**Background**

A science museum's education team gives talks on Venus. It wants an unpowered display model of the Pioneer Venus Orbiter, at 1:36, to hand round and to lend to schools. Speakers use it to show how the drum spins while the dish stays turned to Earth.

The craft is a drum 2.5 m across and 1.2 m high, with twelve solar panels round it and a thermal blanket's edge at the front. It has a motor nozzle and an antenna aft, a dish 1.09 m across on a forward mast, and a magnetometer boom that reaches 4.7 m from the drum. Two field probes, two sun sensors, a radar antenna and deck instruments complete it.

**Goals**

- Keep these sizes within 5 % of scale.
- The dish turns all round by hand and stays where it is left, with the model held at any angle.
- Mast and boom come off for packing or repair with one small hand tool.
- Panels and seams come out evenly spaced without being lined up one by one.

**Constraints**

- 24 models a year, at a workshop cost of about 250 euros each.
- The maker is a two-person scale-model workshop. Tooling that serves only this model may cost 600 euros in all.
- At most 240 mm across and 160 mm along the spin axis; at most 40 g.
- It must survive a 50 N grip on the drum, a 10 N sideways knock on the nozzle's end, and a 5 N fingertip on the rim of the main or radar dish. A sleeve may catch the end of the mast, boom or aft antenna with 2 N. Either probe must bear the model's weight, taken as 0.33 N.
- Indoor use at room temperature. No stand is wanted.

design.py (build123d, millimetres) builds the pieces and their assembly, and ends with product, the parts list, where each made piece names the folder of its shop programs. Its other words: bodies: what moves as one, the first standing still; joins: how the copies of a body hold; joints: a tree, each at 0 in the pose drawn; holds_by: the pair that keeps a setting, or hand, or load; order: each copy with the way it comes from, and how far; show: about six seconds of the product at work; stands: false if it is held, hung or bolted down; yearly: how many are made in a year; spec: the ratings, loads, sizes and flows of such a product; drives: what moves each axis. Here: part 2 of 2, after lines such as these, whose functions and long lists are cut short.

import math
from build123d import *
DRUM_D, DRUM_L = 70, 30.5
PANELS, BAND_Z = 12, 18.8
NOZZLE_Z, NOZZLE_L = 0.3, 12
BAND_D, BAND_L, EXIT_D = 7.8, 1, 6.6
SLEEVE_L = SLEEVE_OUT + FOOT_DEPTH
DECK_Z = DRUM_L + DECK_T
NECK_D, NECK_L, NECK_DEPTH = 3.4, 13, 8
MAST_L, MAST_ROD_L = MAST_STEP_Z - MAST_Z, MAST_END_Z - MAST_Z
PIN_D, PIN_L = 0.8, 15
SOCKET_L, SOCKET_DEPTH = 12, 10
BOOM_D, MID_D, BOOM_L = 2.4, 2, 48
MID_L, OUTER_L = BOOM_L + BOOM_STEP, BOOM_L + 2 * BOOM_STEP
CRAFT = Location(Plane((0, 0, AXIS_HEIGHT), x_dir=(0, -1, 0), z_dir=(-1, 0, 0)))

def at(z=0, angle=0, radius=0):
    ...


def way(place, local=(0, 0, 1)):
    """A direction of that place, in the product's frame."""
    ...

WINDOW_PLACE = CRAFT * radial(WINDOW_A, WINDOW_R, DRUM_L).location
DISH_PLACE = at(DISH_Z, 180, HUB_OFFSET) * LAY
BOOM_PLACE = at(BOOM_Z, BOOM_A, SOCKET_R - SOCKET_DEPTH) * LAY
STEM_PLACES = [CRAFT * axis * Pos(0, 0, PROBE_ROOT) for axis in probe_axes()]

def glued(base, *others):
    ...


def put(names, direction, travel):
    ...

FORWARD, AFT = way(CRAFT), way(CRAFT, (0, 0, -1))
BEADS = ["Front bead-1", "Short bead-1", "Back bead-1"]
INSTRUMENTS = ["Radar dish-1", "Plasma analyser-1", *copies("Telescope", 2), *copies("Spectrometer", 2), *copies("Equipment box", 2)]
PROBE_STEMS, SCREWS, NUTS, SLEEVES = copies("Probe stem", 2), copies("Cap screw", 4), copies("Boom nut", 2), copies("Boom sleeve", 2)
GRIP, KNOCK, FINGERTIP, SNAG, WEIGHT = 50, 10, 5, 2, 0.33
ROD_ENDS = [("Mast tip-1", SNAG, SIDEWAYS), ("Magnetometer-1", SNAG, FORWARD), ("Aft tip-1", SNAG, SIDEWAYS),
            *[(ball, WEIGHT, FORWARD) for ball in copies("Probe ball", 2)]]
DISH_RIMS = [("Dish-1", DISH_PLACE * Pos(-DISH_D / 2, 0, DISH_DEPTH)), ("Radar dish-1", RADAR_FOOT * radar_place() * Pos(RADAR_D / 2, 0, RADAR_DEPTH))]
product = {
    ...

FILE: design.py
    # Glue is solvent cement between ABS pieces, adhesive backing under card and film, and epoxy elsewhere.
    "joins": [
        *glued("Drum-1", "Aft floor-1", "Deck-1", "Locating ring-1", "Solar wrap-1", "Sensor window-1", *BEADS),
        *glued("Solar wrap-1", "Seam strip-1"),
        *glued("Aft floor-1", "Motor dome-1", "Nozzle-1", "Core tube-1", "Aft sleeve-1"), *glued("Motor dome-1", "Nozzle-1"),
        *glued("Aft rod-1", "Aft sleeve-1", "Aft tip-1"),
        *glued("Deck-1", "Locating ring-1", "Pedestal-1", *BEADS, *INSTRUMENTS),
        *glued("Pedestal-1", "Core tube-1"),
        ["Mast tube-1", "Mast spindle-1", "solder"],
        *glued("Mast rod-1", "Mast tip-1"), *glued("Mast tube-1", "Mast rod-1", "Dish-1"), *glued("Dish-1", "Dish pin-1"),
        *glued("Boom socket-1", *SLEEVES),
        *glued("Boom root-1", "Boom socket-1", "Boom middle-1"), *glued("Boom outer-1", "Boom middle-1", "Magnetometer-1"),
        *glued("Locating ring-1", *NUTS, *PROBE_STEMS), *glued("Probe stem-1", "Probe ball-1"), *glued("Probe stem-2", "Probe ball-2"),
    ],
    "joints": [{"name": "despin", "type": "hinge", "on": "drum", "moves": "antenna", "at": list(at(DECK_Z).position), "axis": FORWARD,
                "holds_by": ["Friction ring-1", "Mast spindle-1"]}],
    "drives": [],  # a display model: the mast is turned by hand, and it has no motor, board or cable
    "order": [
        {"put": ["Drum-1"]},
        put("Solar wrap-1", FORWARD, DRUM_L + 2),  # both bands are set against the lip and rolled down round the bare drum, not slid on
        put("Seam strip-1", FORWARD, DRUM_L + 2),
        {"group": "aft end", "steps": [{"put": ["Aft floor-1"]}, put("Motor dome-1", AFT, 6), put("Nozzle-1", AFT, 12)]},
        put("@aft end", AFT, 15),
        {"group": "forward end", "steps": [
            {"put": ["Deck-1"]}, put("Locating ring-1", AFT, 5), put(NUTS, AFT, 8), put("Pedestal-1", FORWARD, 10), put("Core tube-1", AFT, 10)]},
        put("@forward end", FORWARD, 30),
        put("Sensor window-1", way(WINDOW_PLACE), 5),
        *[put(bead, FORWARD, 5) for bead in BEADS],
        put(INSTRUMENTS, FORWARD, 10),
        {"group": "boom", "steps": [
            {"put": ["Boom socket-1"]}, put(SLEEVES, FORWARD, 8),
            put("Boom root-1", way(BOOM_PLACE), SOCKET_DEPTH + 2), put("Boom middle-1", way(BOOM_PLACE), BOOM_L + 2),
            put("Boom outer-1", way(BOOM_PLACE), MID_L + 2), put("Magnetometer-1", way(BOOM_PLACE), 6)]},
        put("@boom", FORWARD, 10),
        put(SCREWS[2:], FORWARD, 10),
        put("Friction ring-1", FORWARD, 5),
        {"group": "mast", "steps": [
            {"put": ["Mast spindle-1"]}, put("Mast tube-1", FORWARD, NECK_DEPTH + 2), put("Mast rod-1", FORWARD, MAST_L + 2),
            put("Bearing cap-1", FORWARD, MAST_ROD_L + 5), put("Mast tip-1", FORWARD, 5), put("Dish-1", way(DISH_PLACE), 5),
            put("Dish pin-1", way(DISH_PLACE), PIN_L + 2)]},
        put("@mast", FORWARD, 20),
        put(SCREWS[:2], FORWARD, 8),
        *[put(name, way(place), 10) for name, place in zip(PROBE_STEMS, STEM_PLACES)],
        *[put(f"Probe ball-{k + 1}", way(place), 4) for k, place in enumerate(STEM_PLACES)],
        put("Aft sleeve-1", AFT, 12), put("Aft rod-1", AFT, SLEEVE_L + 2), put("Aft tip-1", AFT, 5),
    ],
    "show": [{"move": {"despin": 360}, "seconds": 6, "steady": True}],
    "stands": False,
    "spec": {
        "grams": 29,
        "loads": [
            {"on": "Drum-1", "newtons": GRIP, "way": way(CRAFT, (-1, 0, 0)), "at": list(at(BAND_Z, 0, DRUM_D / 2).position)},
            {"on": "Nozzle-1", "newtons": KNOCK, "way": way(CRAFT, (-1, 0, 0)), "at": list(at(NOZZLE_Z - NOZZLE_L + BAND_L / 2, 0, BAND_D / 2).position)},
            *[{"on": dish, "newtons": FINGERTIP, "way": way(rim, (0, 0, -1)), "at": list(rim.position)} for dish, rim in DISH_RIMS],
            *[{"on": end, "newtons": newtons, "way": across} for end, newtons, across in ROD_ENDS],
        ],
    },
}
